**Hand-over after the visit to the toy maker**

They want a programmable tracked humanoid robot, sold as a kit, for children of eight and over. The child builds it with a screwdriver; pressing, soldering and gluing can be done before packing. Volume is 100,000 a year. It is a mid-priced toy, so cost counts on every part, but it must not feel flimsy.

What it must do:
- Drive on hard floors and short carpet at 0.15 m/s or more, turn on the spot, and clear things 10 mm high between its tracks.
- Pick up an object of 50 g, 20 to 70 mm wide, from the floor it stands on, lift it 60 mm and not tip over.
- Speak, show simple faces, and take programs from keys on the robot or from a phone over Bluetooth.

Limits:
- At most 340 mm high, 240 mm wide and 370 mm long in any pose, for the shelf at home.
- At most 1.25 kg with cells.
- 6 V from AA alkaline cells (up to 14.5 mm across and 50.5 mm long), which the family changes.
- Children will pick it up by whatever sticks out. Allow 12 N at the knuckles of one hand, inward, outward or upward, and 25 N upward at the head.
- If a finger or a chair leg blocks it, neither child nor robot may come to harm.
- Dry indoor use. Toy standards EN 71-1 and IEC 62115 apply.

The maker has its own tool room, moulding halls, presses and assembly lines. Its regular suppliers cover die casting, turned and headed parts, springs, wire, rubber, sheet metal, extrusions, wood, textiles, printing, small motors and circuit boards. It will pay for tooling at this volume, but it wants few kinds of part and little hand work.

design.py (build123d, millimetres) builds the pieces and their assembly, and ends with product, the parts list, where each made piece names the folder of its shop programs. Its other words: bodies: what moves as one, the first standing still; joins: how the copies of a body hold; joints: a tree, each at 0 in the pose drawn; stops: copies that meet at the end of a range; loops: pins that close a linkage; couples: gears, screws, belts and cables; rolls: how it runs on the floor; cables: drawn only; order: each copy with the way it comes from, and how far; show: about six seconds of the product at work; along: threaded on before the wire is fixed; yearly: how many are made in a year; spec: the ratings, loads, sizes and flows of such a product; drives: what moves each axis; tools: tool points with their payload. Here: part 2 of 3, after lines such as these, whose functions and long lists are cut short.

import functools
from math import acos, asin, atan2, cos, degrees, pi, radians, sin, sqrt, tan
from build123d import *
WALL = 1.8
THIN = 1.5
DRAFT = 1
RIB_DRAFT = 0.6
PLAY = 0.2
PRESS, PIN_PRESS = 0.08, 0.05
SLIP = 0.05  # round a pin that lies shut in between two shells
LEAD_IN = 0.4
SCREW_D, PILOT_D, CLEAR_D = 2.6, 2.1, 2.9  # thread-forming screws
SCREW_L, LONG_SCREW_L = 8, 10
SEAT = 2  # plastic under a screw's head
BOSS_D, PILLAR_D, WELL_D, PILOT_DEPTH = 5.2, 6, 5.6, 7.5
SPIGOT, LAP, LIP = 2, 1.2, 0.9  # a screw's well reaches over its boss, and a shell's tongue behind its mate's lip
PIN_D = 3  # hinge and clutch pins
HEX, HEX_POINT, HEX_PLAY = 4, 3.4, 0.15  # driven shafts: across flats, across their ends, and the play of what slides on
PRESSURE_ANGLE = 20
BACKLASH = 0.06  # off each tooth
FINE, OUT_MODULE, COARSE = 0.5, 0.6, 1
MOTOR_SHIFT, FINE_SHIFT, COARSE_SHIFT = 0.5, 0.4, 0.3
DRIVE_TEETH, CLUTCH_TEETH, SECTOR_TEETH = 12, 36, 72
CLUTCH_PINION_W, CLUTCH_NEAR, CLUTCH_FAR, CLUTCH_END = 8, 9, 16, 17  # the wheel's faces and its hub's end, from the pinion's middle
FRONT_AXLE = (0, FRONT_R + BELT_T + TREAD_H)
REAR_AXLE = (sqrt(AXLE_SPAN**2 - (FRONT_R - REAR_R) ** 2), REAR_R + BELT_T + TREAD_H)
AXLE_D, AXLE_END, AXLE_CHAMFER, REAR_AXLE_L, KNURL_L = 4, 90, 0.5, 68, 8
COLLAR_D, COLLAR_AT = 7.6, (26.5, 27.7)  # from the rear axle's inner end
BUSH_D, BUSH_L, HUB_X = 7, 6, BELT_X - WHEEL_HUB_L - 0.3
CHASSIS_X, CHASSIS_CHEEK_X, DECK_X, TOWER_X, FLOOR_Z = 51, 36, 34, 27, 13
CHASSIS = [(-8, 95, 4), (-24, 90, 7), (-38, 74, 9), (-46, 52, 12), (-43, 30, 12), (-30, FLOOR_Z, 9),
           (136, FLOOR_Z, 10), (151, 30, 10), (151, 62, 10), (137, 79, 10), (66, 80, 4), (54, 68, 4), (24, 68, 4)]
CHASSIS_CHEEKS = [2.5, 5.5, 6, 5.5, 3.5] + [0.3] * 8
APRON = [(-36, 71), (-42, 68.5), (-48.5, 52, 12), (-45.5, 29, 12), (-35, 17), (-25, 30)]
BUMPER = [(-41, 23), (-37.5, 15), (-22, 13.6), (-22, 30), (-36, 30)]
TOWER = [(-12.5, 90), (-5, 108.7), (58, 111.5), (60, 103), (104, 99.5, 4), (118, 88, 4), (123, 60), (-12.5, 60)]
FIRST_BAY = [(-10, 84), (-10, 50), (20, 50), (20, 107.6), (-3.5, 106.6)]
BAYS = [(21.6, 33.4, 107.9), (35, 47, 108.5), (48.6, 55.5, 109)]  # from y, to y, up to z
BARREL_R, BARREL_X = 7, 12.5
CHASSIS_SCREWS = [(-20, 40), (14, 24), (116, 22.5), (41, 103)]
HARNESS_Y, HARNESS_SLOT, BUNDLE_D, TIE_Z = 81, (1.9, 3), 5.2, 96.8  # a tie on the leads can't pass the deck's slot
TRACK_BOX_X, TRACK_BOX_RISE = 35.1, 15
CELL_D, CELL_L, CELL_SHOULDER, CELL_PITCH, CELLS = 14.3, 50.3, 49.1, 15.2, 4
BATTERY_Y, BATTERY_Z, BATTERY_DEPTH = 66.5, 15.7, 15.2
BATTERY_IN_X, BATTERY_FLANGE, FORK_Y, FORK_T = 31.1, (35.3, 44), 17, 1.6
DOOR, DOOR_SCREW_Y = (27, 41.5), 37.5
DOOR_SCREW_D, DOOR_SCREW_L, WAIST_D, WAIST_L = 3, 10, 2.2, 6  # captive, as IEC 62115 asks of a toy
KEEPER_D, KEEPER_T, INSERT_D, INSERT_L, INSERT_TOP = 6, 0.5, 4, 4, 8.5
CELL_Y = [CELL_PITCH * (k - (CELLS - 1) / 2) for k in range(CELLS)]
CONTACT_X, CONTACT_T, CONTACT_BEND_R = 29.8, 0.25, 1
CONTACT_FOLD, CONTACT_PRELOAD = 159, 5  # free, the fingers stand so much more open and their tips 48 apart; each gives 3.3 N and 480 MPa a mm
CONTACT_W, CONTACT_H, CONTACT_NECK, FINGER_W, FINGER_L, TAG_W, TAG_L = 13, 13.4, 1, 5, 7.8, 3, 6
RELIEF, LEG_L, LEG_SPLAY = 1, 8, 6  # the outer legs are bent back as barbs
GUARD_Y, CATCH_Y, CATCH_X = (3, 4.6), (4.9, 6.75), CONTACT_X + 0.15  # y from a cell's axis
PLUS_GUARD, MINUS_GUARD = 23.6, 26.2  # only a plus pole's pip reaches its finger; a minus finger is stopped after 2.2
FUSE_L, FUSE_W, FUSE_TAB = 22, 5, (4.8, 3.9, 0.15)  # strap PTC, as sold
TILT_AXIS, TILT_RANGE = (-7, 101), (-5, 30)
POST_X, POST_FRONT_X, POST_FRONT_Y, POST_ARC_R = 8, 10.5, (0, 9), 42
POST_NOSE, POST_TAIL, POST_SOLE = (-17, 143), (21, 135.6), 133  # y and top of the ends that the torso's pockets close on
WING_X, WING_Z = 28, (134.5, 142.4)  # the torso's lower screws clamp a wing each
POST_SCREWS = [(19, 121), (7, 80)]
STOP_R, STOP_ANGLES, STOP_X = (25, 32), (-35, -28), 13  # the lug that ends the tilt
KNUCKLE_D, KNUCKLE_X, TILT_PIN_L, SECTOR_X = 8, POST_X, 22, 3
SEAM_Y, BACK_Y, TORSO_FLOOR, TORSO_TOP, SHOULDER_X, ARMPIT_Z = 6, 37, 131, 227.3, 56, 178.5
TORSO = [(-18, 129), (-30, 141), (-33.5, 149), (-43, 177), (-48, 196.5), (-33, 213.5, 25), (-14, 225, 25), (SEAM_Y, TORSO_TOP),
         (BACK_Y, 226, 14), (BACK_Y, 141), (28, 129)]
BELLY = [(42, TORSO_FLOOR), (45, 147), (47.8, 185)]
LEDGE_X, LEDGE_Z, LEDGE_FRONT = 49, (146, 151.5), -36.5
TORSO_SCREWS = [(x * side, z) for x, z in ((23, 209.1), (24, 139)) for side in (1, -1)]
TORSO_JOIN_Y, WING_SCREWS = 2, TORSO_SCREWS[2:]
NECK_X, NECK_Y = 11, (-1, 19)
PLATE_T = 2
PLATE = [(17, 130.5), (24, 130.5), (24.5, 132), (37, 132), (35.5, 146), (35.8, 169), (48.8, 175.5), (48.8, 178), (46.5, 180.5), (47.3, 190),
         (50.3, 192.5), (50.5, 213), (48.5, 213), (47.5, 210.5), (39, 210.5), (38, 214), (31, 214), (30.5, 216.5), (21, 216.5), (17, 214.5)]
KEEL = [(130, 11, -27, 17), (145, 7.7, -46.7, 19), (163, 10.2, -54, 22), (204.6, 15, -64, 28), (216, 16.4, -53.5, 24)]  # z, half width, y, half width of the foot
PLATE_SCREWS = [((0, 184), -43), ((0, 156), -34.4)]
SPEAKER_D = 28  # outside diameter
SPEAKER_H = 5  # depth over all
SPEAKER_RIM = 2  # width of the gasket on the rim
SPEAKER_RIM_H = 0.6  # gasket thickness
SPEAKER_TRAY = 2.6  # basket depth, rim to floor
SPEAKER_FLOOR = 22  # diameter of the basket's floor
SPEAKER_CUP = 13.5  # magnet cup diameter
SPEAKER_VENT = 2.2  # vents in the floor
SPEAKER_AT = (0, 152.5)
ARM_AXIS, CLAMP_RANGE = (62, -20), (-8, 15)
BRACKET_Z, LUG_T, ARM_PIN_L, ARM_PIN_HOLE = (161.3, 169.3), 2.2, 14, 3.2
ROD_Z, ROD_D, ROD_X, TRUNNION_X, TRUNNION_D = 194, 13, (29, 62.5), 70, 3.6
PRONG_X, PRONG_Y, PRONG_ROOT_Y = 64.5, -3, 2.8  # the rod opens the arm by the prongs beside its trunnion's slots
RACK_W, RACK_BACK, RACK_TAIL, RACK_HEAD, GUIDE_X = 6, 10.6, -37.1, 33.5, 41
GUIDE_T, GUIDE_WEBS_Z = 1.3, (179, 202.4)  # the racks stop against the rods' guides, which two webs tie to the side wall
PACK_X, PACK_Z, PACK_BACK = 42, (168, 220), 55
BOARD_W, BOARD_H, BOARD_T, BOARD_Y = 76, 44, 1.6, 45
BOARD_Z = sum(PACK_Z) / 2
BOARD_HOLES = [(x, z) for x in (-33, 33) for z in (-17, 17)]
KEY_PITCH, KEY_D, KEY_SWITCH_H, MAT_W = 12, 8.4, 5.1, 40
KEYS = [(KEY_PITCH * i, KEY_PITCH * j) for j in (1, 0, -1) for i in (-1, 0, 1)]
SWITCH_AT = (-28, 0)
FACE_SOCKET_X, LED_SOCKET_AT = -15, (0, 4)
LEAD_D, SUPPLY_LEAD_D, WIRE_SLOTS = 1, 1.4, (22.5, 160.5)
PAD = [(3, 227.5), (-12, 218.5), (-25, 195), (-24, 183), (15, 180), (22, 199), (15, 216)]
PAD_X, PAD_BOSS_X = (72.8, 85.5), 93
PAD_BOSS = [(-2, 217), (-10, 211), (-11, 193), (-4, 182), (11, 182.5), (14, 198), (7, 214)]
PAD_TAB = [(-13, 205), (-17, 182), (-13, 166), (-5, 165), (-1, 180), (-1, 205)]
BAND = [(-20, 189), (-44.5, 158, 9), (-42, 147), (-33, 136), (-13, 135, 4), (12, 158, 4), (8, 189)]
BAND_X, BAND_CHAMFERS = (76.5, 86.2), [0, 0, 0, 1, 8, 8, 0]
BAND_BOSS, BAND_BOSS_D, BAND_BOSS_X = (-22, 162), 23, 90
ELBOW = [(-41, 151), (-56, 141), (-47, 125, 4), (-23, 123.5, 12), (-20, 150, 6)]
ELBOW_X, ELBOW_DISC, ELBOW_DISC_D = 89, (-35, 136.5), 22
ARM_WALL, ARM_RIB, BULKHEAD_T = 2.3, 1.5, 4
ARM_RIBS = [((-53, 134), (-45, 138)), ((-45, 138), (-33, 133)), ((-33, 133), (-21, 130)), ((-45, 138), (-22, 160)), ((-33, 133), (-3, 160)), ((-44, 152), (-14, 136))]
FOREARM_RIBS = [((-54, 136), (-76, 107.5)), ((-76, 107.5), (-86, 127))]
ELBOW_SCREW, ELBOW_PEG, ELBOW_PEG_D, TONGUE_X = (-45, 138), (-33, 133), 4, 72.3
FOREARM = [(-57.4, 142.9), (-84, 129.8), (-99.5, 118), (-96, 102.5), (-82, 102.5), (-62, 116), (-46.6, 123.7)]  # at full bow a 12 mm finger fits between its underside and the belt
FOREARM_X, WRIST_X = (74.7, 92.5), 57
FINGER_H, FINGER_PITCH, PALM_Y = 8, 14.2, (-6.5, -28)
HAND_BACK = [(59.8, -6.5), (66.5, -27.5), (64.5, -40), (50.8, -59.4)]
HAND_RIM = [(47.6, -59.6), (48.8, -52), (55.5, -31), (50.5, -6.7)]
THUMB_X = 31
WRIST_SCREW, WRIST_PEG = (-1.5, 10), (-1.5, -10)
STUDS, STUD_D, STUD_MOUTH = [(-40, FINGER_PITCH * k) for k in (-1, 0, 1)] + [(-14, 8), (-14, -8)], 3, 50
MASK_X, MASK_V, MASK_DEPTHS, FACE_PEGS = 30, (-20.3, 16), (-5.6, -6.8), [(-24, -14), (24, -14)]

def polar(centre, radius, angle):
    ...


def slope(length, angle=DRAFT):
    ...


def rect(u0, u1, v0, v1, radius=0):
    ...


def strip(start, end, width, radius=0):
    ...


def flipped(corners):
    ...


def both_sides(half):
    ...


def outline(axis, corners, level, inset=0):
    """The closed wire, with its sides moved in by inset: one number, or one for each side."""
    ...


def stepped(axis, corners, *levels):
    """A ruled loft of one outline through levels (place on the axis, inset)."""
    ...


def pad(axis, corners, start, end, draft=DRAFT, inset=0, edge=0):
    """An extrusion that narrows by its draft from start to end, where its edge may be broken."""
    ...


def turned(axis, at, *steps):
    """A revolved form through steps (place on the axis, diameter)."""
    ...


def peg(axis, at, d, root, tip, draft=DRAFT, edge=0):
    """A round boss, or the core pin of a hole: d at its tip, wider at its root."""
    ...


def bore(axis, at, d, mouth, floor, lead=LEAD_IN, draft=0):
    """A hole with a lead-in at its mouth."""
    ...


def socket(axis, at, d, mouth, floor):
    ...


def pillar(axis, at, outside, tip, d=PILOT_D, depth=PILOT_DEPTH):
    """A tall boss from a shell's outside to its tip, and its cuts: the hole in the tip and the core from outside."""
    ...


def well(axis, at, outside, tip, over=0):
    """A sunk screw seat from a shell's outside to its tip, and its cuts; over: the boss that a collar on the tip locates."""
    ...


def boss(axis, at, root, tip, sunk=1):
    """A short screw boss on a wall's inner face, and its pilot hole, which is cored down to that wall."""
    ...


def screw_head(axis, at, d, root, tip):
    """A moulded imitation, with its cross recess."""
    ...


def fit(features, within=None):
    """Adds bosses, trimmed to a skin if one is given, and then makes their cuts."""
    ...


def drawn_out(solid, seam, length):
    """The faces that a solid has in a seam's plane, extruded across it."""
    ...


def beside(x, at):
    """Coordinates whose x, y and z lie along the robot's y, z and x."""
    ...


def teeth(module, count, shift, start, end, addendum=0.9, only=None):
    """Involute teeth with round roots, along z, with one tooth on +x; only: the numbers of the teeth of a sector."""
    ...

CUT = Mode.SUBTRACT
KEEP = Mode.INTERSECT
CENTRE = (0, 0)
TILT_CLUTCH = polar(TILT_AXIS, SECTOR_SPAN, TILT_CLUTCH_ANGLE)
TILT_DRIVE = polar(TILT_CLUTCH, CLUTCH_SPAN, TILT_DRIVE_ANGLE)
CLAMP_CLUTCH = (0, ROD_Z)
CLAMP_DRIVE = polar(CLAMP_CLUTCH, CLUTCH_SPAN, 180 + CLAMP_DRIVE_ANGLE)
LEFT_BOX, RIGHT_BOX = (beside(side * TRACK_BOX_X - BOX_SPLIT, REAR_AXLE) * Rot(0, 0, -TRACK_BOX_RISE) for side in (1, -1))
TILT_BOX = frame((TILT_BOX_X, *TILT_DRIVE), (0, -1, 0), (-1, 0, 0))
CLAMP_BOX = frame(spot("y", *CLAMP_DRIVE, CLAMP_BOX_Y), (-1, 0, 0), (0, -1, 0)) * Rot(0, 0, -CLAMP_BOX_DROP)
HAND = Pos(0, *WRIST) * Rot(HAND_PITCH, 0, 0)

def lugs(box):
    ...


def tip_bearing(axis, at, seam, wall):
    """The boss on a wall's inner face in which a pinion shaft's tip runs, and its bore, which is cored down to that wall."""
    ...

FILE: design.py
# Chassis
@functools.cache
def chassis_skin(wall):
    """The left half's outside, or with a wall the room in it."""
    draft = wall + slope(CHASSIS_CHEEK_X)
    cheeks = [draft + inset for inset in CHASSIS_CHEEKS]
    edge = [(CHASSIS_X - wall, cheeks)] if wall else [(CHASSIS_X - 0.8, cheeks), (CHASSIS_X, [inset + 0.8 for inset in cheeks])]
    ramp = [(-4, 99.5), (-12, 99.5), (-25, 89), (-20, 82), (-2, 88)]
    with BuildPart() as skin:
        if wall:
            add(pad("x", TOWER, 0, TOWER_X - wall, inset=wall))
        else:
            add(pad("x", TOWER, 0, DECK_X))
            bays = [FIRST_BAY, *(rect(first, last, 50, top) for first, last, top in BAYS), rect(57.2, 130, 50, 120)]
            add([pad("x", bay, DECK_X, TOWER_X) for bay in bays], mode=CUT)
        add(stepped("x", CHASSIS, (0, wall), (CHASSIS_CHEEK_X - wall / 4, draft), *edge))
        add(pad("x", APRON, 0, CHASSIS_CHEEK_X + 1 - wall, inset=wall, edge=0 if wall else 2))
        add([pad("x", BUMPER, 0, 22 - wall, inset=wall), pad("x", BUMPER, 0, 27 - wall, inset=1.2 + wall, edge=0 if wall else 0.5)])
        if not wall:  # the frames beside the apron step down from it
            add(pad("x", APRON, 0, 28, inset=-0.7, edge=0.6))
        add(peg("x", TILT_AXIS, 2 * (BARREL_R - wall * 0.9), 0, BARREL_X - wall, edge=0 if wall else 1))
        add(pad("x", ramp, 0, BARREL_X - 1 - wall, inset=wall))
    return skin.part


@functools.cache
def chassis_half():
    with BuildPart() as half:
        add(chassis_skin(0))
        add(chassis_skin(WALL), mode=CUT)
        add(peg("x", TILT_AXIS, 6, TOWER_X, KNUCKLE_X + 0.1, RIB_DRAFT) & chassis_skin(0.6))
        add(bore("x", TILT_AXIS, PIN_D, KNUCKLE_X + 0.1, TILT_PIN_L / 2 + 0.1, 0.3), mode=CUT)
        for at, d, through in ((FRONT_AXLE, AXLE_D + 0.1, AXLE_D + 0.2), (REAR_AXLE, BUSH_D + PLAY, HEX + 1.6)):
            add(peg("x", at, d + 3.6, CHASSIS_X - 1, HUB_X))
            add([socket("x", at, d + 0.1, HUB_X, HUB_X - BUSH_L), peg("x", at, through, CHASSIS_X - WALL, HUB_X - BUSH_L, 2)], mode=CUT)
        add(peg("x", REAR_AXLE, COLLAR_D + 0.8, CHASSIS_X - 3, AXLE_END - REAR_AXLE_L + COLLAR_AT[1] + 0.3), mode=CUT)
        fit([pillar("x", (lug.Y, lug.Z), CHASSIS_X, TRACK_BOX_X + SEAT) for lug in lugs(LEFT_BOX)])
        for y in (BATTERY_Y - FORK_Y, BATTERY_Y + FORK_Y):  # forks that hold the battery box's flange down, and its key between them
            add(pad("x", rect(y - FORK_T / 2, y + FORK_T / 2, FLOOR_Z + 1.5, 22), CHASSIS_X - 1, BATTERY_FLANGE[0] - 2.3, RIB_DRAFT))
            add(pad("x", rect(y - 2, y + 2, BATTERY_Z - 0.1, BATTERY_Z + THIN + 0.1), 30, BATTERY_FLANGE[0] + 0.1, 0), mode=CUT)
        add(pad("x", rect(BATTERY_Y - DOOR[1] - 0.6, BATTERY_Y + DOOR[1] + 0.6, 10, 17), 0, DOOR[0] + PLAY, RIB_DRAFT), mode=CUT)
        add(pad("x", rect(-4, 35.9, 106, 114), 0, POST_X + 0.5), mode=CUT)  # the waist post's way
        add(pad("x", rect(-4, 10.4, 106, 114), 0, POST_FRONT_X + 0.5), mode=CUT)
        add(pad("x", rect(HARNESS_Y - HARNESS_SLOT[0], HARNESS_Y + HARNESS_SLOT[0], 97, 105), 0, HARNESS_SLOT[1]), mode=CUT)
        add(pad("x", rect(3, 17, 93, 103, 1.5), TOWER_X + 1, TOWER_X - WALL - 1, 0), mode=CUT)  # window in the first bay
    return half.part


def chassis_wall(at):
    return TOWER_X if at[1] > 70 else CHASSIS_X


def make_chassis_left():
    with BuildPart() as half:
        add([chassis_half(), *drawn_out(chassis_half() & chassis_skin(LIP + SLIP), Plane.YZ, -LAP)])
        fit([pillar("x", at, chassis_wall(at), 0) for at in CHASSIS_SCREWS])
        add(peg("x", TILT_CLUTCH, 6.4, TOWER_X - 1, CLUTCH_END + 0.2))
        add(bore("x", TILT_CLUTCH, PIN_D + SLIP, CLUTCH_END + 0.2, TOWER_X - 2.5), mode=CUT)
        fit([tip_bearing("x", TILT_DRIVE, 0, TOWER_X - WALL)])
    return half.part


def about_waist(radius, first, last):
    """Corners of a bow about the tilt axis."""
    crown = polar(TILT_AXIS, radius / cos(radians(first - last) / 2), (first + last) / 2)
    return [polar(TILT_AXIS, radius, first), (*crown, radius - 7), polar(TILT_AXIS, radius, last)]


def tilt_fence():
    """The post's lug runs between its two ends."""
    inner, outer = STOP_R
    low, high = STOP_ANGLES[0] + TILT_RANGE[0] - 0.1, STOP_ANGLES[1] + TILT_RANGE[1] + 0.1
    corners = [polar(TILT_AXIS, inner, low), *about_waist(outer + 1.2, low, high), polar(TILT_AXIS, inner, high),
               polar(TILT_AXIS, inner, high + 6.5), *about_waist(outer + 2.8, high + 4.5, low - 4.5), polar(TILT_AXIS, inner, low - 6.5)]
    return pad("x", corners, 1 - TOWER_X, -POST_X - 0.6, RIB_DRAFT, inset=-slope(TOWER_X - 1 - STOP_X, RIB_DRAFT))


def make_chassis_right():
    with BuildPart() as half:
        add([chassis_half().mirror(Plane.YZ), tilt_fence()])
        add(drawn_out(chassis_skin(LIP), Plane.YZ, -LAP - 0.1), mode=CUT)
        fit([well("x", at, -chassis_wall(at), 0, PILLAR_D) for at in CHASSIS_SCREWS])
        fit([pillar("x", (lug.Y, lug.Z), -chassis_wall((lug.Y, lug.Z)), lug.X - SEAT) for lug in lugs(TILT_BOX)])
        fit([pillar("x", TILT_CLUTCH, -TOWER_X, -CLUTCH_PINION_W / 2 - 0.2, PIN_D - PRESS / 2, 5.8)])
    return half.part


# Waist post, with the tilt sector on its foot
@functools.cache
def post_half():
    (front, step), (nose, top), (tail, tail_top) = POST_FRONT_Y, POST_NOSE, POST_TAIL
    back = polar(TILT_AXIS, POST_ARC_R, 20)[0]
    cheek = [(TILT_AXIS[0] + dy, TILT_AXIS[1] + dz) for dy, dz in ((-2.5, -2), (-2, 3.3), (7, 1))]
    shape = [(front, POST_SOLE), (nose, POST_SOLE), (nose, top - 1), (nose + 1, top), (step + 1, top), (tail, tail_top), (back, tail_top),
             *about_waist(POST_ARC_R, 20, -16), *about_waist(32.5, -20, -79), *cheek]
    block = rect(front, step, 100, top - PLAY)
    x, z = WING_SCREWS[0]
    slot = [(x - SCREW_D / 2 - SLIP, z - SCREW_D / 2 - SLIP, 1.3), (WING_X + 2, z - 1.45), (WING_X + 2, z + 1.45), (x - SCREW_D / 2 - SLIP, z + SCREW_D / 2 + SLIP, 1.3)]
    with BuildPart() as half:
        add(beside(0, TILT_AXIS) * teeth(COARSE, SECTOR_TEETH, -COARSE_SHIFT, 0, SECTOR_X, only=range(-15, -4)))
        add([pad("x", shape, 0, POST_X, edge=0.4), pad("x", block, 0, POST_FRONT_X, edge=0.4)])
        for z0, z1 in ((TORSO_FLOOR - 2.1, TORSO_FLOOR - 0.1), (POST_SOLE, tail_top - 0.3)):  # the torso's floor slides in between
            add(pad("x", rect(front + 0.5, back - 5.5, z0, z1), POST_X - 1, POST_FRONT_X + 3, RIB_DRAFT))
        add(pad("x", rect(front, TORSO_JOIN_Y, *WING_Z), POST_X - 1, WING_X, RIB_DRAFT, inset=-slope(x - POST_X - 1, RIB_DRAFT)))
        add(pad("y", slot, front - 1, TORSO_JOIN_Y + 1, 0), mode=CUT)
        add([pad("x", shape, 0, POST_X - THIN, inset=THIN), pad("x", block, 0, POST_FRONT_X - THIN, inset=THIN)], mode=CUT)
        add(peg("x", TILT_AXIS, KNUCKLE_D, 0, KNUCKLE_X, RIB_DRAFT))
        add(bore("x", TILT_AXIS, PIN_D + 0.1, KNUCKLE_X, 0, 0.3), mode=CUT)
    return half.part


def make_post_left():
    with BuildPart() as half:
        add(post_half())
        fit([boss("x", at, POST_X - THIN, 0) for at in POST_SCREWS])
    return half.part


def make_post_right():
    with BuildPart() as half:
        add(post_half().mirror(Plane.YZ))
        lug = [polar(TILT_AXIS, STOP_R[i], STOP_ANGLES[j]) for i, j in ((0, 0), (1, 0), (1, 1), (0, 1))]
        rib = strip(*(polar(TILT_AXIS, radius, sum(STOP_ANGLES) / 2) for radius in STOP_R), WALL)
        add([pad("x", lug, 1 - POST_X, -STOP_X, RIB_DRAFT), pad("x", rib, 1 - POST_X, 0, RIB_DRAFT)])
        fit([well("x", at, -POST_X, 0, BOSS_D) for at in POST_SCREWS])
    return half.part


# Battery box, about the middle of its mouth
BRIDGES = [(1, -CELL_PITCH), (1, CELL_PITCH), (-1, 0)]  # side, y
BRIDGE_FINGERS = (-CELL_PITCH / 2, CELL_PITCH / 2)
END_CONTACTS = [(-1, CELL_Y[0]), (-1, CELL_Y[-1])]
CELL_BAYS = list(zip(CELL_Y, (1, -1, 1, -1)))  # y, and the side of the plus pole
BARBS = [(side, y + way * max(fingers), way) for places, fingers in ((BRIDGES, BRIDGE_FINGERS), (END_CONTACTS, (0,))) for side, y in places for way in (1, -1)]
CATCH_Z = BATTERY_DEPTH - CONTACT_H + CONTACT_NECK - 0.1


def catch_windows():
    return [pad("z", rect(side * CATCH_X, side * BATTERY_IN_X, *(y + way * dy for dy in CATCH_Y)), CATCH_Z, 20, -RIB_DRAFT, inset=-0.02) for side, y, way in BARBS]


def make_battery_box():
    wide, long = BATTERY_FLANGE
    half, floor, key = CELLS * CELL_PITCH / 2 + 0.4, BATTERY_DEPTH + 0.5, FORK_Y - FORK_T / 2
    inside = rect(-BATTERY_IN_X, BATTERY_IN_X, -half, half, 0.5)
    flange = [(wide, -long, 3), (wide, -key), (wide + 2.2, -key), (wide + 3.2, 1 - key), (wide + 3.2, key - 1), (wide + 2.2, key), (wide, key), (wide, long, 3)]
    with BuildPart() as box:
        add(pad("z", inside, 0, BATTERY_DEPTH + THIN, inset=-THIN))
        add(pad("z", both_sides(flange), 0, THIN, 0))  # its keys lie between the chassis' forks
        add(pad("z", inside, 0, BATTERY_DEPTH), mode=CUT)
        add([pad("z", rect(-20, 20, y + CELL_PITCH / 2 - 0.55, y + CELL_PITCH / 2 + 0.55), floor, 9.5, RIB_DRAFT) for y in CELL_Y[:-1]])
        for y, plus in CELL_BAYS:
            for side, guard in ((plus, PLUS_GUARD), (-plus, MINUS_GUARD)):  # a contact slides in between two guards, which stop the cell, and a pad on the wall
                front, back = side * guard, side * (CONTACT_X - CONTACT_T - SLIP)
                lead_in = pad("y", [(front - side, 6.5), (front + side * 1.5, 4), (front - side, 4)], y - 5, y + 5, 0)
                add([pad("z", rect(front, back, *(y + way * dy for dy in GUARD_Y)), floor, 4, RIB_DRAFT) - lead_in for way in (1, -1)])
                add(pad("z", rect(side * CONTACT_X, side * (BATTERY_IN_X + 0.8), y - 1, y + 1), floor, 6, RIB_DRAFT, edge=0.5))
                add(pad("z", strip((side * 14, y), (side * 19, y), 1), floor, BATTERY_DEPTH - 0.3, 0))  # polarity marks
            add(pad("z", strip((plus * 16.5, y - 2.5), (plus * 16.5, y + 2.5), 1), floor, BATTERY_DEPTH - 0.3, 0))
        for side, y, way in BARBS:  # each barb springs out behind a ledge, next to a rib that guides its edge
            near, far = (y + way * dy for dy in CATCH_Y)
            ramp = [(BATTERY_IN_X + 0.5, 0.1), (CATCH_X, CATCH_Z - 0.8), (CATCH_X, CATCH_Z), (BATTERY_IN_X + 0.5, CATCH_Z)]
            add(pad("y", [(side * x, z) for x, z in ramp], near, far + way * 0.5, 0))
            add(pad("z", rect(side * (CONTACT_X - 0.8), side * (BATTERY_IN_X + 0.8), far, far + way * 1.7), 1, floor, -RIB_DRAFT))
        add(catch_windows(), mode=CUT)
        add([pad("z", rect(side * (CONTACT_X - 1), side * CONTACT_X, y - TAG_W / 2 - 0.3, y + TAG_W / 2 + 0.3), BATTERY_DEPTH, 20, 0) for side, y in END_CONTACTS], mode=CUT)
        for way in (1, -1):
            at = (0, way * DOOR_SCREW_Y)
            add([peg("z", at, 2 * INSERT_D, 1, INSERT_TOP), pad("z", rect(-0.6, 0.6, way * (half + 0.5), at[1]), 1, INSERT_TOP - 1, RIB_DRAFT)])
            add(turned("z", at, (0, KEEPER_D + 0.6), (KEEPER_T + 0.2, KEEPER_D + 0.6), (KEEPER_T + 0.2, DOOR_SCREW_D + 0.4), (INSERT_TOP, DOOR_SCREW_D + 0.4)), mode=CUT)
            add(bore("z", at, INSERT_D, INSERT_TOP, INSERT_TOP - INSERT_L, 0.3), mode=CUT)
    return box.part


def make_battery_door():
    with BuildPart() as door:
        add(pad("z", rect(-DOOR[0], DOOR[0], -DOOR[1], DOOR[1], 2), 0, -SEAT, edge=0.4))
        add([pad("z", rect(x - 0.6, x + 0.6, -28, 28), -1, 0.3, 0) for x in (-15, 15)])  # keep the cells up
        add([peg("z", (0, y), DOOR_SCREW_D + 0.2, 1, -3, 0) for y in (-DOOR_SCREW_Y, DOOR_SCREW_Y)], mode=CUT)
    return door.part


def make_door_screw():
    """Its waist slides in the keeper until the thread has left the insert."""
    with BuildPart() as screw:
        add(turned("z", CENTRE, (-DOOR_SCREW_L, DOOR_SCREW_D - 0.6), (0.3 - DOOR_SCREW_L, DOOR_SCREW_D), (-WAIST_L, DOOR_SCREW_D), (-WAIST_L, WAIST_D), (0, WAIST_D),
                   (0, 5.6), (1.3, 5.6), (2.2, 3.8)))
        with Locations((0, 0, 2.2)):
            Box(3, 0.7, 2.6, mode=CUT)
            Box(0.7, 3, 2.6, mode=CUT)
    return screw.part


def make_ring(outside, inside, start, end):
    with BuildPart() as ring:
        add(peg("z", CENTRE, outside, start, end, 0))
        add(peg("z", CENTRE, inside, start, end, 0), mode=CUT)
    return ring.part


def contact_arm(y, width, bend_x, angle, length):
    """A strip that runs along x from the plate, turns through that angle toward +z, and runs on."""
    way, middle = 1 if angle > 0 else -1, CONTACT_BEND_R + CONTACT_T / 2
    turn = [polar((bend_x, CONTACT_T / 2 + way * middle), middle, share * angle - way * 90) for share in (0, 0.5, 1)]
    with BuildPart() as arm:
        with BuildSketch(Plane.XZ.offset(-y)):
            with BuildLine():
                Line((1 - CONTACT_H, CONTACT_T / 2), turn[0])
                ThreePointArc(*turn)
                Line(turn[2], polar(turn[2], length, angle))
            trace(line_width=CONTACT_T)
        extrude(amount=width / 2, both=True)
    return arm.part


def contact(fingers, tag):
    """A plate in z 0 to its thickness, from its fold at x = 0 toward -x, with a sprung finger for each cell and a barb at each side."""
    half, root = max(fingers) + CONTACT_W / 2, -CONTACT_NECK - LEG_L
    leg = (CONTACT_W - FINGER_W) / 2 - RELIEF
    with BuildPart() as piece:
        add(pad("z", [(-CONTACT_H, -half, 0.5), (root - 1, -half), (root - 1, half), (-CONTACT_H, half, 0.5)], 0, CONTACT_T, 0))
        if tag:
            add(pad("z", rect(-CONTACT_H - TAG_L, -CONTACT_H + 1, -TAG_W / 2, TAG_W / 2, 0.5), 0, CONTACT_T, 0))
        else:
            middle = max(fingers) - FINGER_W / 2 - RELIEF
            add(pad("z", rect(root - 2, -CONTACT_NECK, -middle, middle), 0, CONTACT_T, 0))
        add([contact_arm(y, FINGER_W, 0, CONTACT_FOLD, FINGER_L) for y in fingers])
        add([contact_arm(way * (half - leg / 2), leg, root, -LEG_SPLAY, LEG_L - radians(LEG_SPLAY) * CONTACT_BEND_R) for way in (1, -1)])
    return piece.part


def make_bridge_contact():
    return contact(BRIDGE_FINGERS, False)


def make_end_contact():
    return contact((0,), True)


def make_fuse():
    """Along x from the end of one tab, which lies on z = 0."""
    long, wide, thick = FUSE_TAB
    with BuildPart() as fuse:
        add(pad("z", rect(0, FUSE_L, -wide / 2, wide / 2), 0, thick, 0))
        add(pad("z", rect(long, FUSE_L - long, -FUSE_W / 2, FUSE_W / 2), 0, 1, 0))
    return fuse.part


def make_cable_tie():
    r = BUNDLE_D / 2
    with BuildPart() as tie:
        add([peg("z", CENTRE, BUNDLE_D + 2, -1.25, 1.25, 0), pad("z", rect(-2.5, 2.5, -r - 3.9, -r - 0.3, 0.6), -2.35, 2.35, 0)])
        add(peg("z", CENTRE, BUNDLE_D, -3, 3, 0), mode=CUT)
    return tie.part


def make_cell():
    return turned("z", CENTRE, (0, 13.5), (0.5, CELL_D), (CELL_SHOULDER - 0.5, CELL_D), (CELL_SHOULDER, 13.5), (CELL_SHOULDER, 5.1), (CELL_L, 5.1))


# Torso
def from_seam(corners, wall=0, front=-70, back=50):
    """A front view, drafted both ways from the torso's seam."""
    return stepped("y", corners, (front, wall + slope(SEAM_Y - front, RIB_DRAFT)), (SEAM_Y, wall), (back, wall + slope(back - SEAM_Y, RIB_DRAFT)))


@functools.cache
def torso_skin(wall):
    def barrel(flat, wide, chamfer):
        flat, wide = flat - 0.4 * wall, wide - 0.4 * wall
        return stepped("x", TORSO, (-wide, wall + chamfer), (-flat, wall), (flat, wall), (wide, wall + chamfer))

    with BuildPart() as skin:
        add(barrel(50.5, 57, 6) & from_seam(rect(-SHOULDER_X, SHOULDER_X, ARMPIT_Z, 240), wall))
        add(barrel(42.5, 49, 4) & from_seam(both_sides(BELLY), wall))
        for side in (1, -1):
            plan = [(side * x, y) for x, y in ((36.3, LEDGE_FRONT), (45, LEDGE_FRONT), (52, LEDGE_FRONT + 9), (52, 27), (44, 35), (36.3, 35))]
            add(from_seam(rect(side * 30, side * LEDGE_X, *LEDGE_Z), wall) & pad("z", plan, 140, 160, 0, inset=wall))
    return skin.part


def post_pocket(way):
    """Roof and cheeks on the floor, and the room in them, whose draft closes on the post's nose (-1) or tail (1)."""
    mouth, end, top, half = (-1, POST_NOSE[0] + 1, POST_NOSE[1], POST_X) if way < 0 else (POST_TAIL[0], 31, POST_TAIL[1], POST_FRONT_X + 3)
    far, room = SEAM_Y + way * 45, rect(-half - SLIP, half + SLIP, 125, top)
    cheeks = pad("y", room, far, mouth, RIB_DRAFT, inset=-THIN - slope(far - mouth, RIB_DRAFT) - slope(end - mouth, RIB_DRAFT))
    return (cheeks - pad("y", room, mouth, far, RIB_DRAFT, inset=-slope(end - mouth, RIB_DRAFT))) & torso_skin(0.8)


def torso_half(way):
    """The front (-1) or back (1) shell, with the seats of rods, post and neck."""
    far, near, seam = SEAM_Y + way * 60, SEAM_Y - way * 2, Plane.XZ.offset(-SEAM_Y)
    side_of_seam = pad("y", rect(-70, 70, 120, 240), SEAM_Y, far, 0)
    behind_lip = torso_skin(LIP + SLIP * (way > 0)) & side_of_seam
    with BuildPart() as half:
        add(torso_skin(0))
        add(torso_skin(WALL), mode=CUT)
        add(side_of_seam, mode=KEEP)
        if way > 0:
            add(drawn_out(behind_lip - torso_skin(WALL), seam, LAP))
            add([pad("y", rect(side * (GUIDE_X - 0.5), side * (GUIDE_X + 1.8), 200, 230), near, SEAM_Y, 0) for side in (1, -1)], mode=CUT)
        else:
            add(drawn_out(behind_lip, seam, LAP + 0.1), mode=CUT)
        for side in (1, -1):  # a rod's guide, and its webs, which end short of the lap
            guide = [(rect(side * GUIDE_X, side * (GUIDE_X + GUIDE_T), GUIDE_WEBS_Z[0], 230), SEAM_Y)]
            webs = [(rect(side * (GUIDE_X + 0.5), side * SHOULDER_X, z, z + GUIDE_T), SEAM_Y + way * (LAP + PLAY)) for z in GUIDE_WEBS_Z]
            add([pad("y", rib, far, end, RIB_DRAFT, inset=-slope(60, RIB_DRAFT)) & torso_skin(0.8) for rib, end in guide + webs])
        add([peg("x", (SEAM_Y, ROD_Z), ROD_D + 0.4, side * (GUIDE_X - 2), side * 60, 0) for side in (1, -1)], mode=CUT)
        add([pad("y", rect(side * 50, side * 60, ROD_Z - ROD_D / 2 - PLAY, ROD_Z + ROD_D / 2 + PLAY), near, SEAM_Y, 0) for side in (1, -1)], mode=CUT)
        add(pad("y", rect(-NECK_X - 0.2, NECK_X + 0.2, 220, 230), near, NECK_Y[way > 0], RIB_DRAFT), mode=CUT)
        ends = (POST_FRONT_Y[0] - PLAY,) * 2 if way < 0 else (POST_FRONT_Y[1] + PLAY, 32.8)
        add(post_pocket(way))
        add([pad("y", rect(-x - 0.4, x + 0.4, 125, POST_TAIL[1] + 0.3), near, end, RIB_DRAFT) for x, end in zip((POST_FRONT_X, POST_X), ends)], mode=CUT)
    return half.part


def bracket_blade(inner, outer):
    """The height of an arm's bracket, which grows toward the seam."""
    return stepped("y", rect(inner, outer, *BRACKET_Z), (ARM_AXIS[1] - 6, 0.15), (SEAM_Y, -0.25))


def arm_bracket():
    x, y = ARM_AXIS
    low, high = BRACKET_Z
    with BuildPart() as bracket:
        add(pad("z", [(45.5, y - 5.5), (x + 5, y - 5, 4.9), (x + 5, y + 5, 4.9), (x - 5, y + 5.2), (47.6, y + 15), (47.1, SEAM_Y), (45.5, SEAM_Y)], low - 1, high + 1, 0))
        add(bracket_blade(40, 70), mode=KEEP)
        add(pad("y", rect(47, x - 2.5, low + 2, high - 2), y - 6, y - 1), mode=CUT)
        add(pad("y", rect(49.5, x - 2.5, low + 2.4, high - 2.4), y + 16, y + 3), mode=CUT)
        add(bore("z", ARM_AXIS, PIN_D, high, low), mode=CUT)
    return bracket.part


def make_torso_front():
    with BuildPart() as front:
        add(torso_half(-1))
        bracket = arm_bracket() - torso_skin(0.8)
        rib = (pad("y", rect(36.4, 39.6, LEDGE_Z[1] - 1, 168.5), -25, -50, RIB_DRAFT) & chest_layer(2.6)) - torso_skin(0.8)  # beside the chest plate
        add([bracket, rib, bracket.mirror(Plane.YZ), rib.mirror(Plane.YZ)])
        pillars = [pillar("y", at, -50, POST_FRONT_Y[0] if at in WING_SCREWS else TORSO_JOIN_Y, depth=LONG_SCREW_L - 1) for at in TORSO_SCREWS]
        pillars += [pillar("y", (lug.X, lug.Z), -50, lug.Y - SEAT) for lug in lugs(CLAMP_BOX)]
        fit(pillars + [pillar("y", CLAMP_CLUTCH, -50, SEAM_Y - CLUTCH_PINION_W / 2 - 0.2, PIN_D - PRESS / 2, 5.8)], torso_skin(0.8))
        for at, seat in PLATE_SCREWS:
            add(peg("y", at, 8.6, seat - 4, seat + SEAT, 0) & torso_skin(0.8))
            add([peg("y", at, BOSS_D + 0.4, seat - 8, seat), peg("y", at, CLEAR_D, seat, seat + 5, 0), peg("y", at, WELL_D, seat + 6, seat + SEAT)], mode=CUT)
    return front.part


def make_torso_back():
    inside, steady = BACK_Y - WALL, (TORSO_SCREWS[0][0], 2 * ROD_Z - TORSO_SCREWS[0][1])
    with BuildPart() as back:
        add(torso_half(1))
        fit([well("y", at, BACK_Y, TORSO_JOIN_Y, 0 if at in WING_SCREWS else PILLAR_D) for at in TORSO_SCREWS], torso_skin(0.8))
        add(peg("y", steady, WELL_D + 2.8, inside + 1, TORSO_JOIN_Y, RIB_DRAFT))  # backs the lower rack, as a screw's well backs the upper
        add(peg("y", steady, WELL_D - 0.4, TORSO_JOIN_Y, inside, RIB_DRAFT), mode=CUT)
        add(peg("y", CLAMP_CLUTCH, 6.2, inside + 1, SEAM_Y + CLUTCH_END + 0.2))
        add(turned("y", CLAMP_CLUTCH, (SEAM_Y + CLUTCH_END + 0.2, PIN_D + 0.8), (SEAM_Y + CLUTCH_END + 0.6, PIN_D + SLIP), (28.2, PIN_D + SLIP), (28.2, 2.4), (inside, 2.2)), mode=CUT)
        fit([tip_bearing("y", CLAMP_DRIVE, SEAM_Y, inside)])
        for x, z in BOARD_HOLES:
            add(peg("y", (x, BOARD_Z + z), BOSS_D, inside, BOARD_Y))
            add(bore("y", (x, BOARD_Z + z), PILOT_D, BOARD_Y, BOARD_Y - PILOT_DEPTH), mode=CUT)
        add(peg("y", SPEAKER_AT, SPEAKER_D + 2.8, inside + 1, inside - 2.8, 0) & torso_skin(0.8))
        add([peg("y", SPEAKER_AT, SPEAKER_D + PLAY, inside - 3, inside - 1, 0), peg("y", SPEAKER_AT, SPEAKER_D - 4, inside - 2, inside, 0)], mode=CUT)
        add([pad("y", rect(-half, half, SPEAKER_AT[1] + dz - 1, SPEAKER_AT[1] + dz + 1, 0.9), inside - 1, BACK_Y + 1, 0) for half, dz in ((6, -7.5), (10, -3.75), (11, 0), (10, 3.75), (6, 7.5))], mode=CUT)
        add([Pos(side * WIRE_SLOTS[0], 0, WIRE_SLOTS[1]) * pad("y", rect(-3.5, 3.5, -2.5, 2.5, 2), inside - 1, BACK_Y + 1, 0) for side in (1, -1)], mode=CUT)  # leads of speaker and clamp motor
    return back.part


def chest_layer(out):
    """All that lies behind a surface standing that far before the torso's front."""
    return pad("x", TORSO, -75, 75, 0, inset=-out)


def keel(wall):
    sections = []
    for k, (z, half, y, foot) in enumerate(KEEL):
        z += (1.6 * wall, 0.3 * wall, 0, -0.4 * wall, -1.7 * wall)[k]
        y += (0.2 * wall, 1.2 * wall, wall, 1.1 * wall, 0.1 * wall)[k]
        foot_y = (-15, -25, -32, -35, -25)[k]
        sections.append(outline("z", both_sides([(foot - 1.1 * wall, foot_y), (half - 0.6 * wall, y)]), z))
    ends = (section.center().Z for section in (sections[0], sections[-1]))
    return Solid.make_loft(sections, ruled=True) & pad("y", rect(-40, 40, *ends), -14, -70, RIB_DRAFT)


def make_chest_plate():
    relief = lambda corners, out: pad("y", corners, -15, -70, RIB_DRAFT) & chest_layer(out)
    with BuildPart() as plate:
        add(chest_layer(PLATE_T + 0.1))
        add(keel(0))
        for mirrored in (list, flipped):
            add(relief(mirrored([(17.5, 128), (22.5, 128), (22.5, 170), (25, 197), (31, 218), (21.5, 218), (19.5, 197), (17.5, 170)]), 4.4))  # strap
            add(relief(mirrored(rect(16.5, 23, 153, 164)), 8) - chest_layer(3.2), mode=CUT)
            add(relief(mirrored(rect(22, 40, LEDGE_Z[0], LEDGE_Z[1] - 0.5)), 4.4))
            add(relief(mirrored([(22, 168), (34, 168), (34, 150), (40, 150), (40, 171), (52, 176.5), (52, 179.5), (35, 172), (22, 170.5)]), 3))  # frame round the cross, and the step over it
            add(relief(mirrored([(27, 198), (48.8, 198), (48.8, 209), (37.8, 209), (36.8, 212.5), (31.5, 212.5)]), 8) - chest_layer(1.6), mode=CUT)  # a rim stands round the wing
            add(relief(mirrored(rect(23.5, 40, 136, 143.5)), 3.8))
            add([relief(mirrored(strip(a, b, 1.8)), 3) for a, b in (((26, 154), (33.5, 165.5)), ((26, 165.5), (33.5, 154)))])
            add(relief(mirrored([(27, 173), (43.5, 178.5), (44.5, 193.5), (28, 193.5)]), 8) - chest_layer(1.4), mode=CUT)  # sunk panel
            add([pad("y", mirrored(rect(12, 21.5, z, z + 6.5)), -35, keel_y(z) + 6.5 + k, edge=0.4) for k, z in enumerate((174, 181.5))])  # steps on the keel's flank
        add(pad("y", both_sides(PLATE), -15, -70, RIB_DRAFT), mode=KEEP)
        for mirrored in (list, flipped):  # two long panels are sunk into the keel
            add(pad("y", mirrored([(1.2, 147), (6.6, 147), (8.9, 163), (13.5, 202.5), (1.2, 202.5)]), -70, -40, RIB_DRAFT, inset=-0.15) - keel(0.4), mode=CUT)
        add([screw_head("y", (side * x, z), 3.4, keel_y(z) + 3, keel_y(z) - out) for side in (1, -1) for x, z, out in ((3.6, 200.5, 0.9), (3.6, 168, 0.9), (11, 209.5, 1.3))])
        add(pad("y", both_sides([(7.8, 132.5), (6.4, 140.5)]), -60, -20, RIB_DRAFT) - keel(0.7), mode=CUT)  # pocket under the keel
        add(pad("z", rect(-0.5, 0.5, -70, -50), 205.5, 214, 0) - keel(0.4), mode=CUT)
        add([keel(PLATE_T), chest_layer(0.1)], mode=CUT)
        fit([boss("y", (x, z), keel_y(z) + PLATE_T + 0.8, seat, 4) for (x, z), seat in PLATE_SCREWS], keel(0.9))
    return plate.part


def keel_y(z):
    (z0, _, y0, _), (z1, _, y1, _) = next(pair for pair in zip(KEEL, KEEL[1:]) if pair[1][0] > z)
    return y0 + (y1 - y0) * (z - z0) / (z1 - z0)

def make_push_rod():
    """About the clamp pinion's centre; the left rod, with its rack above."""
    inner, outer = ROD_X
    line = COARSE * (DRIVE_TEETH / 2 + COARSE_SHIFT)
    half = lambda height: pi * COARSE / 4 - BACKLASH + height * tan(radians(PRESSURE_ANGLE))
    tooth = [(-half(-0.9), line - 0.9), (half(-0.9), line - 0.9), (half(1.2), line + 1.2), (-half(1.2), line + 1.2)]
    across = lambda corners, wide: stepped("y", corners, (-wide / 2, 0), (wide / 2, 0))
    with BuildPart() as rod:
        add(turned("x", CENTRE, (inner - 0.5, 1), (inner, ROD_D), (outer - 0.8, ROD_D), (outer - 0.3, ROD_D - 1.2), (outer + 0.2, 1)))
        add(across([(RACK_TAIL, line + 1.2), (inner, line + 1.2), (inner, 4), (RACK_HEAD, 4), (RACK_HEAD, RACK_BACK), (RACK_TAIL, RACK_BACK)], RACK_W))
        with Locations(*((pi * COARSE * (k + 0.5), 0, 0) for k in range(-4, 3))):
            add(across(tooth, RACK_W))
        add(pad("z", [(outer - 1, -3), (TRUNNION_X + 2.3, -2.4, 2.3), (TRUNNION_X + 2.3, 2.4, 2.3), (outer - 1, 3)], -1.75, 1.75, 0))
        add(turned("z", (TRUNNION_X, 0), (-4.6, TRUNNION_D - 0.6), (-4.3, TRUNNION_D), (4.3, TRUNNION_D), (4.6, TRUNNION_D - 0.6)))
        core = peg("x", CENTRE, ROD_D - 4.4, inner, outer, 0) + pad("y", rect(inner, outer, -4.3, 4.3), 0, ROD_D, -DRAFT)
        add([core & pad("y", rect(x, x + 8.7, -6, 6), ROD_D, -ROD_D) for x in (inner + 2, inner + 12.3, inner + 22.6)], mode=CUT)  # cored from behind
    return rod.part


def make_speaker_basket():
    a, b, g = SPEAKER_D / 2 - SPEAKER_RIM - 0.8, SPEAKER_FLOOR / 2, -SPEAKER_RIM_H
    with BuildPart() as basket:
        with BuildSketch(Plane.XZ):  # 0.5 mm sheet, pressed to a tray with a flat rim
            with BuildLine():
                Polyline((0, -SPEAKER_TRAY), (b, -SPEAKER_TRAY), (a, g), (SPEAKER_D / 2, g), (SPEAKER_D / 2, g - 0.5), (a + 0.5, g - 0.5), (b + 0.4, -SPEAKER_TRAY - 0.5), (0, -SPEAKER_TRAY - 0.5), close=True)
            make_face()
        revolve(axis=Axis.Z)
        with PolarLocations((SPEAKER_CUP + SPEAKER_FLOOR) / 4, 6):
            Cylinder(SPEAKER_VENT / 2, 100, mode=Mode.SUBTRACT)
        with Locations((0, 0, -SPEAKER_H)):
            Cylinder(SPEAKER_CUP / 2, SPEAKER_H - SPEAKER_TRAY, align=(Align.CENTER, Align.CENTER, Align.MIN))  # the magnet in its cup
        fillet(basket.edges().group_by(Axis.Z)[0], 0.5)
    return basket.part


def make_speaker_cone():
    a, g, c = SPEAKER_D / 2 - SPEAKER_RIM, -SPEAKER_RIM_H, SPEAKER_CUP * 0.36
    roll, low = 0.07 * SPEAKER_D, -SPEAKER_TRAY + 0.6
    with BuildPart() as cone:
        with BuildSketch(Plane.XZ):  # rim, roll, cone and dome: one curve drawn twice, 0.25 mm apart
            with BuildLine():
                for up in (0, 0.25):
                    Line((a - 0.02, g + up), (a - 0.8, g + up))
                    ThreePointArc((a - 0.8, g + up), (a - 0.8 - roll / 2, g + up + 0.1 * roll), (a - 0.8 - roll, g + up))
                    Line((a - 0.8 - roll, g + up), (c, low + up))
                    ThreePointArc((c, low + up), (c / 2, low + up + 0.19 * c), (0, low + up + 0.25 * c))
                Line((a - 0.02, g), (a - 0.02, g + 0.25))
                Line((0, low + 0.25 * c), (0, low + 0.25 * c + 0.25))
            make_face()
        revolve(axis=Axis.Z)
    return cone.part


def make_speaker_gasket():
    with BuildPart() as gasket:
        Cylinder(SPEAKER_D / 2, SPEAKER_RIM_H, align=(Align.CENTER, Align.CENTER, Align.MAX))
        Cylinder(SPEAKER_D / 2 - SPEAKER_RIM, SPEAKER_RIM_H, align=(Align.CENTER, Align.CENTER, Align.MAX), mode=Mode.SUBTRACT)
    return gasket.part


def make_speaker_terminals():
    wide = (SPEAKER_FLOOR - SPEAKER_CUP) / 2 - 0.6
    with BuildPart() as terminals:
        with Locations((0, -(SPEAKER_FLOOR + SPEAKER_CUP) / 4, -SPEAKER_TRAY - 0.5)):
            Box(SPEAKER_CUP * 0.38, wide, 0.6, align=(Align.CENTER, Align.CENTER, Align.MAX))
        with Locations((-SPEAKER_CUP * 0.1, -(SPEAKER_FLOOR + SPEAKER_CUP) / 4, -SPEAKER_TRAY - 1.1), (SPEAKER_CUP * 0.1, -(SPEAKER_FLOOR + SPEAKER_CUP) / 4, -SPEAKER_TRAY - 1.1)):
            Cylinder(min(wide, SPEAKER_CUP * 0.2) * 0.4, 0.2, align=(Align.CENTER, Align.CENTER, Align.MAX))  # solder
    return terminals.part


# Backpack
def make_backpack():
    shape = rect(-PACK_X, PACK_X, *PACK_Z, 4)
    inside = PACK_BACK - WALL
    with BuildPart() as pack:
        add(pad("y", shape, 30, PACK_BACK, edge=1.5))
        add(pad("y", shape, 30, inside, inset=WALL, edge=0.5), mode=CUT)
        add(chest_layer(0.1), mode=CUT)
        fit([well("y", (x, BOARD_Z + z), PACK_BACK, BOARD_Y + BOARD_T) for x, z in BOARD_HOLES])
        add([peg("y", (x, BOARD_Z + z), KEY_D + 0.6, inside, PACK_BACK, 0) for x, z in KEYS], mode=CUT)
        dish, floor = rect(-SWITCH_AT[0] - 4.5, -SWITCH_AT[0] + 4.5, BOARD_Z - 8, BOARD_Z + 8, 3), BOARD_Y + BOARD_T + KEY_SWITCH_H + 0.2
        add(pad("y", dish, inside + 0.5, floor, inset=-THIN))  # a sunk dish lets a finger reach the power switch
        add(pad("y", dish, PACK_BACK, floor + THIN, 5), mode=CUT)
        add(pad("y", rect(-SWITCH_AT[0] - 1.6, -SWITCH_AT[0] + 1.6, BOARD_Z - 2.8, BOARD_Z + 2.8, 0.5), floor, PACK_BACK, 0), mode=CUT)
        add(pad("y", rect(-28, 28, PACK_Z[0] - 1, PACK_Z[0] + 3), 30, BOARD_Y), mode=CUT)  # the plugs pass here
        add(pad("y", rect(-FACE_SOCKET_X - 6, -FACE_SOCKET_X + 6, PACK_Z[1] - 3, PACK_Z[1] + 1), 29, BOARD_Y), mode=CUT)
    return pack.part


def make_keypad():
    """On the main board's key side."""
    mat, top = PACK_BACK - WALL - BOARD_Y - 1, PACK_BACK - BOARD_Y + 2
    shape = rect(-MAT_W / 2, MAT_W / 2, -MAT_W / 2, MAT_W / 2, 3)
    with BuildPart() as keypad:
        add(pad("z", shape, BOARD_T, mat + 1))
        add([peg("z", at, KEY_D, mat, top, 2, 0.6) for at in KEYS])
        add(pad("z", shape, BOARD_T, mat, inset=1.3), mode=CUT)
        add([peg("z", at, KEY_D - 2.6, mat, top - 1.6, 2) for at in KEYS], mode=CUT)
        add([peg("z", at, 2.8, top - 1, BOARD_T + KEY_SWITCH_H + 0.1) for at in KEYS])
    return keypad.part


def bare_board(shape, holes, d):
    with BuildPart() as board:
        add(pad("z", shape, 0, BOARD_T, 0))
        with Locations(*holes):
            Cylinder(d / 2, 3 * BOARD_T, mode=CUT)
    return board.part


MAIN_BOARD = rect(-BOARD_W / 2, BOARD_W / 2, -BOARD_H / 2, BOARD_H / 2, 2)
LED_BOARD = rect(1.4 - MASK_X, MASK_X - 1.4, MASK_V[0] + 1.4, MASK_V[1] - 1.4, 1)


def make_main_board():
    return bare_board(MAIN_BOARD, BOARD_HOLES, CLEAR_D)


# Arms
@functools.cache
def upper_arm_skin(wall):
    """With a wall: the room, which is open toward the torso."""
    def tub(corners, rim, face, edge):
        past = 6 * bool(wall)
        return pad("x", corners, rim - past, face - wall, inset=wall - slope(past), edge=0 if wall else edge)

    with BuildPart() as skin:
        add([tub(PAD, BAND_X[0], PAD_X[1], 0.8), tub(ELBOW, BAND_X[0], ELBOW_X, 1.4)])
        if not wall:
            add(pad("x", PAD, BAND_X[0], PAD_X[0]))
        chamfers = [wall + 0.2 + inset * (1 - wall / 12) for inset in BAND_CHAMFERS]
        add(stepped("x", BAND, (BAND_X[0] - 4 * bool(wall), wall - slope(4) * bool(wall)), (BAND_X[0] + 2 - wall / 2, wall + slope(2)), (BAND_X[1] - wall, chamfers)))
        add(stepped("x", PAD_BOSS, (PAD_X[1] - 3, wall), (PAD_BOSS_X - wall, wall + 2.4)))
        add(turned("x", BAND_BOSS, (BAND_X[1] - 3, BAND_BOSS_D + 0.3 - 2 * wall), (BAND_BOSS_X - 1.8 - wall / 2, BAND_BOSS_D - 2 * wall), (BAND_BOSS_X - wall, BAND_BOSS_D - 6 - wall)))
        add(turned("x", ELBOW_DISC, (ELBOW_X - 3, ELBOW_DISC_D + 0.2 - 2 * wall), (ELBOW_X + 0.8 - wall, ELBOW_DISC_D - 2 * wall), (ELBOW_X + 2.2 - wall, ELBOW_DISC_D - 4 - 2 * wall)))
    return skin.part


def arm_lug(plan, low, high, rim):
    blade = pad("x", rect(-45, 25, low, high), 97, 54, RIB_DRAFT, inset=-slope(30, RIB_DRAFT))
    return blade & pad("z", plan, low - 2, high + 2, 0) & (upper_arm_skin(0.7) + pad("x", rect(-45, 25, 150, 205), 50, rim - 1, 0))


def trunnion_slot(low, high):
    half = TRUNNION_D / 2 + 0.15
    return pad("z", [(TRUNNION_X - half, PRONG_ROOT_Y, 1.8), (TRUNNION_X + half, PRONG_ROOT_Y, 1.8), (TRUNNION_X + half, 16), (TRUNNION_X - half, 16)], low, high, 0)


def make_upper_arm_left():
    x, y = ARM_AXIS
    low, high = BRACKET_Z
    hinge = [(97, y - 13), (76, y - 9), (x - 6, y - 5.5, 5.5), (x - 6, y + 5.5, 5.5), (76, y + 9), (97, y + 13)]
    fork = [(97, PRONG_Y - 1.5), (PRONG_X, PRONG_Y, 2), (PRONG_X, 13, 0.8), (97, 14)]
    (y0, z0), (y1, z1) = PAD[2], PAD[1]
    along = lambda share: (y0 + (y1 - y0) * share, z0 + (z1 - z0) * share)
    with BuildPart() as arm:
        add(upper_arm_skin(0))
        add(pad("x", PAD_TAB, PAD_X[1] - 1, PAD_X[1] + 2.2, edge=0.6))
        for share in (0.04, 0.38, 0.72):  # three studs wrap the shoulder's front edge, and run on to the parting
            add(pad("x", strip(along(share), along(share + 0.26), 2.8), BAND_X[0], PAD_X[1] + 1.6, RIB_DRAFT, edge=0.5))
        add([peg("x", at, 2, PAD_BOSS_X - 1, PAD_BOSS_X + 0.6, 0, 0.3) for at in ((8.5, 197), (7, 187))])  # rivet heads
        add(upper_arm_skin(ARM_WALL), mode=CUT)
        add([pad("x", strip(*rib, ARM_RIB), PAD_BOSS_X, BAND_X[0], RIB_DRAFT, inset=-0.1) & upper_arm_skin(1) for rib in ARM_RIBS])
        add([arm_lug(hinge, z, z + LUG_T, BAND_X[0]) for z in (low - 0.3 - LUG_T, high + 0.3)])
        add([arm_lug(fork, z, z + LUG_T, PAD_X[0]) for z in (ROD_Z - 2.2 - LUG_T, ROD_Z + 2.2)])
        add([peg("z", ARM_AXIS, ARM_PIN_HOLE, low - 4, high + 4, 0), trunnion_slot(ROD_Z - 6, ROD_Z + 6)], mode=CUT)
        for at, d in ((ELBOW_SCREW, PILOT_D + 0.05), (ELBOW_PEG, ELBOW_PEG_D + 0.15)):
            add(peg("x", at, d + 3.2, ELBOW_X + 2, BAND_X[0]) & upper_arm_skin(1))
            add(socket("x", at, d, BAND_X[0], ELBOW_X - ARM_WALL), mode=CUT)
    return arm.part


def make_upper_arm_right():
    with BuildPart() as arm:
        add(make_upper_arm_left().mirror(Plane.YZ))
    return arm.part


def forearm_skin(wall):
    face = FOREARM_X[1]
    draft = slope(85 - WRIST_X, RIB_DRAFT)
    chamfers = [(85, [0] * 7), (89, [0.1, 0.3, 4.5, 0.8, 0.8, 0.8, 0.1]), (face, [5, 5, 8.5, 2.5, 2.5, 2.5, 1.5])]
    return stepped("x", FOREARM, (WRIST_X, wall - draft), *((x - wall * (1 if x == face else 0.5), [wall + inset for inset in insets]) for x, insets in chamfers))


def forearm_room():
    """It ends at a thick bulkhead, which carries the elbow's tongue."""
    return forearm_skin(ARM_WALL) - pad("x", strip(FOREARM[0], FOREARM[-1], 2 * BULKHEAD_T), 100, 50, RIB_DRAFT, inset=-0.25)


def inside_forearm():
    """All that lies on the torso's side of the forearm's rim."""
    return pad("z", [(20, 0), (FOREARM_X[0], 0), (FOREARM_X[0], -82), (72, -87), (WRIST_X, -92), (20, -92)], 60, 170, 0)


def make_forearm_left():
    rim, face = FOREARM_X
    tongue = [(-60.4, 140.2), (-42, 149, 3), (-25, 138, 6), (-28, 126, 5), (-50.4, 122.4)]
    with BuildPart() as arm:
        add(forearm_skin(0))
        add(pad("x", [(-61, 141.1), FOREARM[1], (-92, 123.7), (-90, 121), (-59.5, 138)], WRIST_X, 84, RIB_DRAFT, inset=-0.8))  # raised panel on top
        add(HAND * pad("x", [(-5.8, 15, 2), (6, 15), (16, 4), (3, -15, 3), (-5.8, -15, 2)], WRIST_X, WRIST_X + SEAT, 0))
        for z in (103.8, 111):  # fins that stiffen the wrist
            add(pad("x", rect(-110, -95, z - 0.9, z + 0.9), WRIST_X + 1, 83, RIB_DRAFT) & pad("z", [(58, -95), (58, -107), (70, -105, 10), (82, -99), (82, -95)], z - 2, z + 2, 0))
        add([HAND * peg("x", WRIST_SCREW, BOSS_D, WRIST_X + 1, WRIST_X + 8, edge=0.8), HAND * peg("x", WRIST_PEG, CLEAR_D - 0.1, WRIST_X + 1, WRIST_X - SEAT, 0, 0.3)])
        add(HAND * socket("x", WRIST_SCREW, PILOT_D, WRIST_X, WRIST_X + 6.6), mode=CUT)
        add(pad("x", [(-88, 105.5), (-82.5, 105.5), (-68, 115.3), (-68, 120), (-87, 117)], face - 0.5, face + 1.6, edge=0.5))  # grille
        add([pad("x", rect(y, y + 2.2, low, 115.2, 0.6), face + 0.8, face + 2, 0) for y, low in ((-84.4, 108), (-80.7, 109.7), (-77, 112.2))], mode=CUT)
        add([peg("x", at, 1.6, face + 1, face + 2.2, 0, 0.3) for at in ((-86.2, 107), (-69.6, 118), (-85.5, 115.7))])  # its corner screws
        add([pad("x", strip((-63.5 + 0.3 * k, 122.5 + 4.5 * k), (-54.5 - 0.5 * k, 125 + 4.2 * k), 3), face - 4, face + 0.9) for k in range(2)])
        add([stepped("x", strip(at, polar(at, 7, 27), 5), (89, 0), (face + 3, 2)) for at in ((-85, 123), (-68, 131.5))])  # spikes
        add(forearm_room(), mode=CUT)
        add([pad("x", strip(*rib, ARM_RIB), face, rim, RIB_DRAFT, inset=-0.1) & forearm_skin(1) for rib in FOREARM_RIBS])
        add(inside_forearm(), mode=CUT)
        add(pad("x", tongue, BAND_X[0], TONGUE_X, 0) - forearm_room())
        add(peg("x", ELBOW_PEG, ELBOW_PEG_D - 0.1, rim, BAND_X[0] + 4.5, RIB_DRAFT, LEAD_IN))
        add([peg("x", ELBOW_SCREW, CLEAR_D, TONGUE_X, BAND_X[0], 0), peg("x", ELBOW_SCREW, WELL_D - 0.3, TONGUE_X, BAND_X[0] - SEAT)], mode=CUT)
    return arm.part


def make_forearm_right():
    with BuildPart() as arm:
        add(make_forearm_left().mirror(Plane.YZ))
    return arm.part


def hand_shape():
    """Palm and three fingers, seen from the side."""
    wrist, knuckles = PALM_Y
    corners = []
    for k in (-1, 0, 1):
        low, high = FINGER_PITCH * k - FINGER_H / 2, FINGER_PITCH * k + FINGER_H / 2
        corners += [(wrist if k < 0 else knuckles, low), (-62, low), (-62, high), (wrist if k > 0 else knuckles, high)]
    return corners


def under_knuckles(depth):
    """All that lies deeper than that under the back of the hand."""
    return pad("z", [(40, 0), (WRIST_X, 0), *HAND_BACK[1:], (48.2, -63.5), (40, -63.5)], -20, 20, 0, inset=depth)


def hand_room():
    return pad("x", hand_shape(), 45, 68, RIB_DRAFT, inset=THIN - 0.1) & under_knuckles(WALL) & pad("y", rect(40, 70, -20, 20), 0, -57.5, 0)


def make_hand():
    side_view = pad("z", [*HAND_BACK, *HAND_RIM, (WRIST_X - SEAT, PALM_Y[0] + 0.1)], -20, 20, 0)
    with BuildPart() as hand:
        add(pad("x", hand_shape(), 45, 68, RIB_DRAFT, inset=-0.1) & side_view)
        add(hand_room(), mode=CUT)
        for k in (-1, 0, 1):  # a ring at each knuckle, and a sunk panel on each phalanx
            knuckle = (PALM_Y[1] + 6, FINGER_PITCH * k)
            add(peg("x", knuckle, 6.4, 68, 58, 0) - peg("x", knuckle, 4.4, 68, 58, 0) - under_knuckles(0.4), mode=CUT)
            for first, last in ((-57, -41.5), (-39, -29.5)):
                add(pad("x", rect(first, last, FINGER_PITCH * k - 2.7, FINGER_PITCH * k + 2.7), 68, 48, RIB_DRAFT) - under_knuckles(0.5), mode=CUT)
        for at in STUDS:
            add(peg("x", at, STUD_D + 2.8, 68, 45, RIB_DRAFT) & side_view & under_knuckles(1))
            add(socket("x", at, STUD_D, STUD_MOUTH, 68) & under_knuckles(2.2), mode=CUT)
        add(pad("x", rect(PALM_Y[0] - 1, 4, -15, 15, 2), WRIST_X - SEAT, WRIST_X, 0) - hand_room())  # heel
        add([peg("x", at, CLEAR_D, 50, 60, 0) for at in (WRIST_SCREW, WRIST_PEG)], mode=CUT)
        add(pad("x", rect(-0.2, 3.8, -FINGER_H / 2, FINGER_H / 2), WRIST_X - 1, THUMB_X, RIB_DRAFT))
        add(pad("z", [(THUMB_X + 1, 3), (WRIST_X - SEAT, 3), (WRIST_X - SEAT, 13), (WRIST_X - SEAT - 1.5, 13)], -3, 3, 0) & pad("x", rect(0, 16, -1.9, 1.9), WRIST_X, THUMB_X, RIB_DRAFT))
    return hand.part
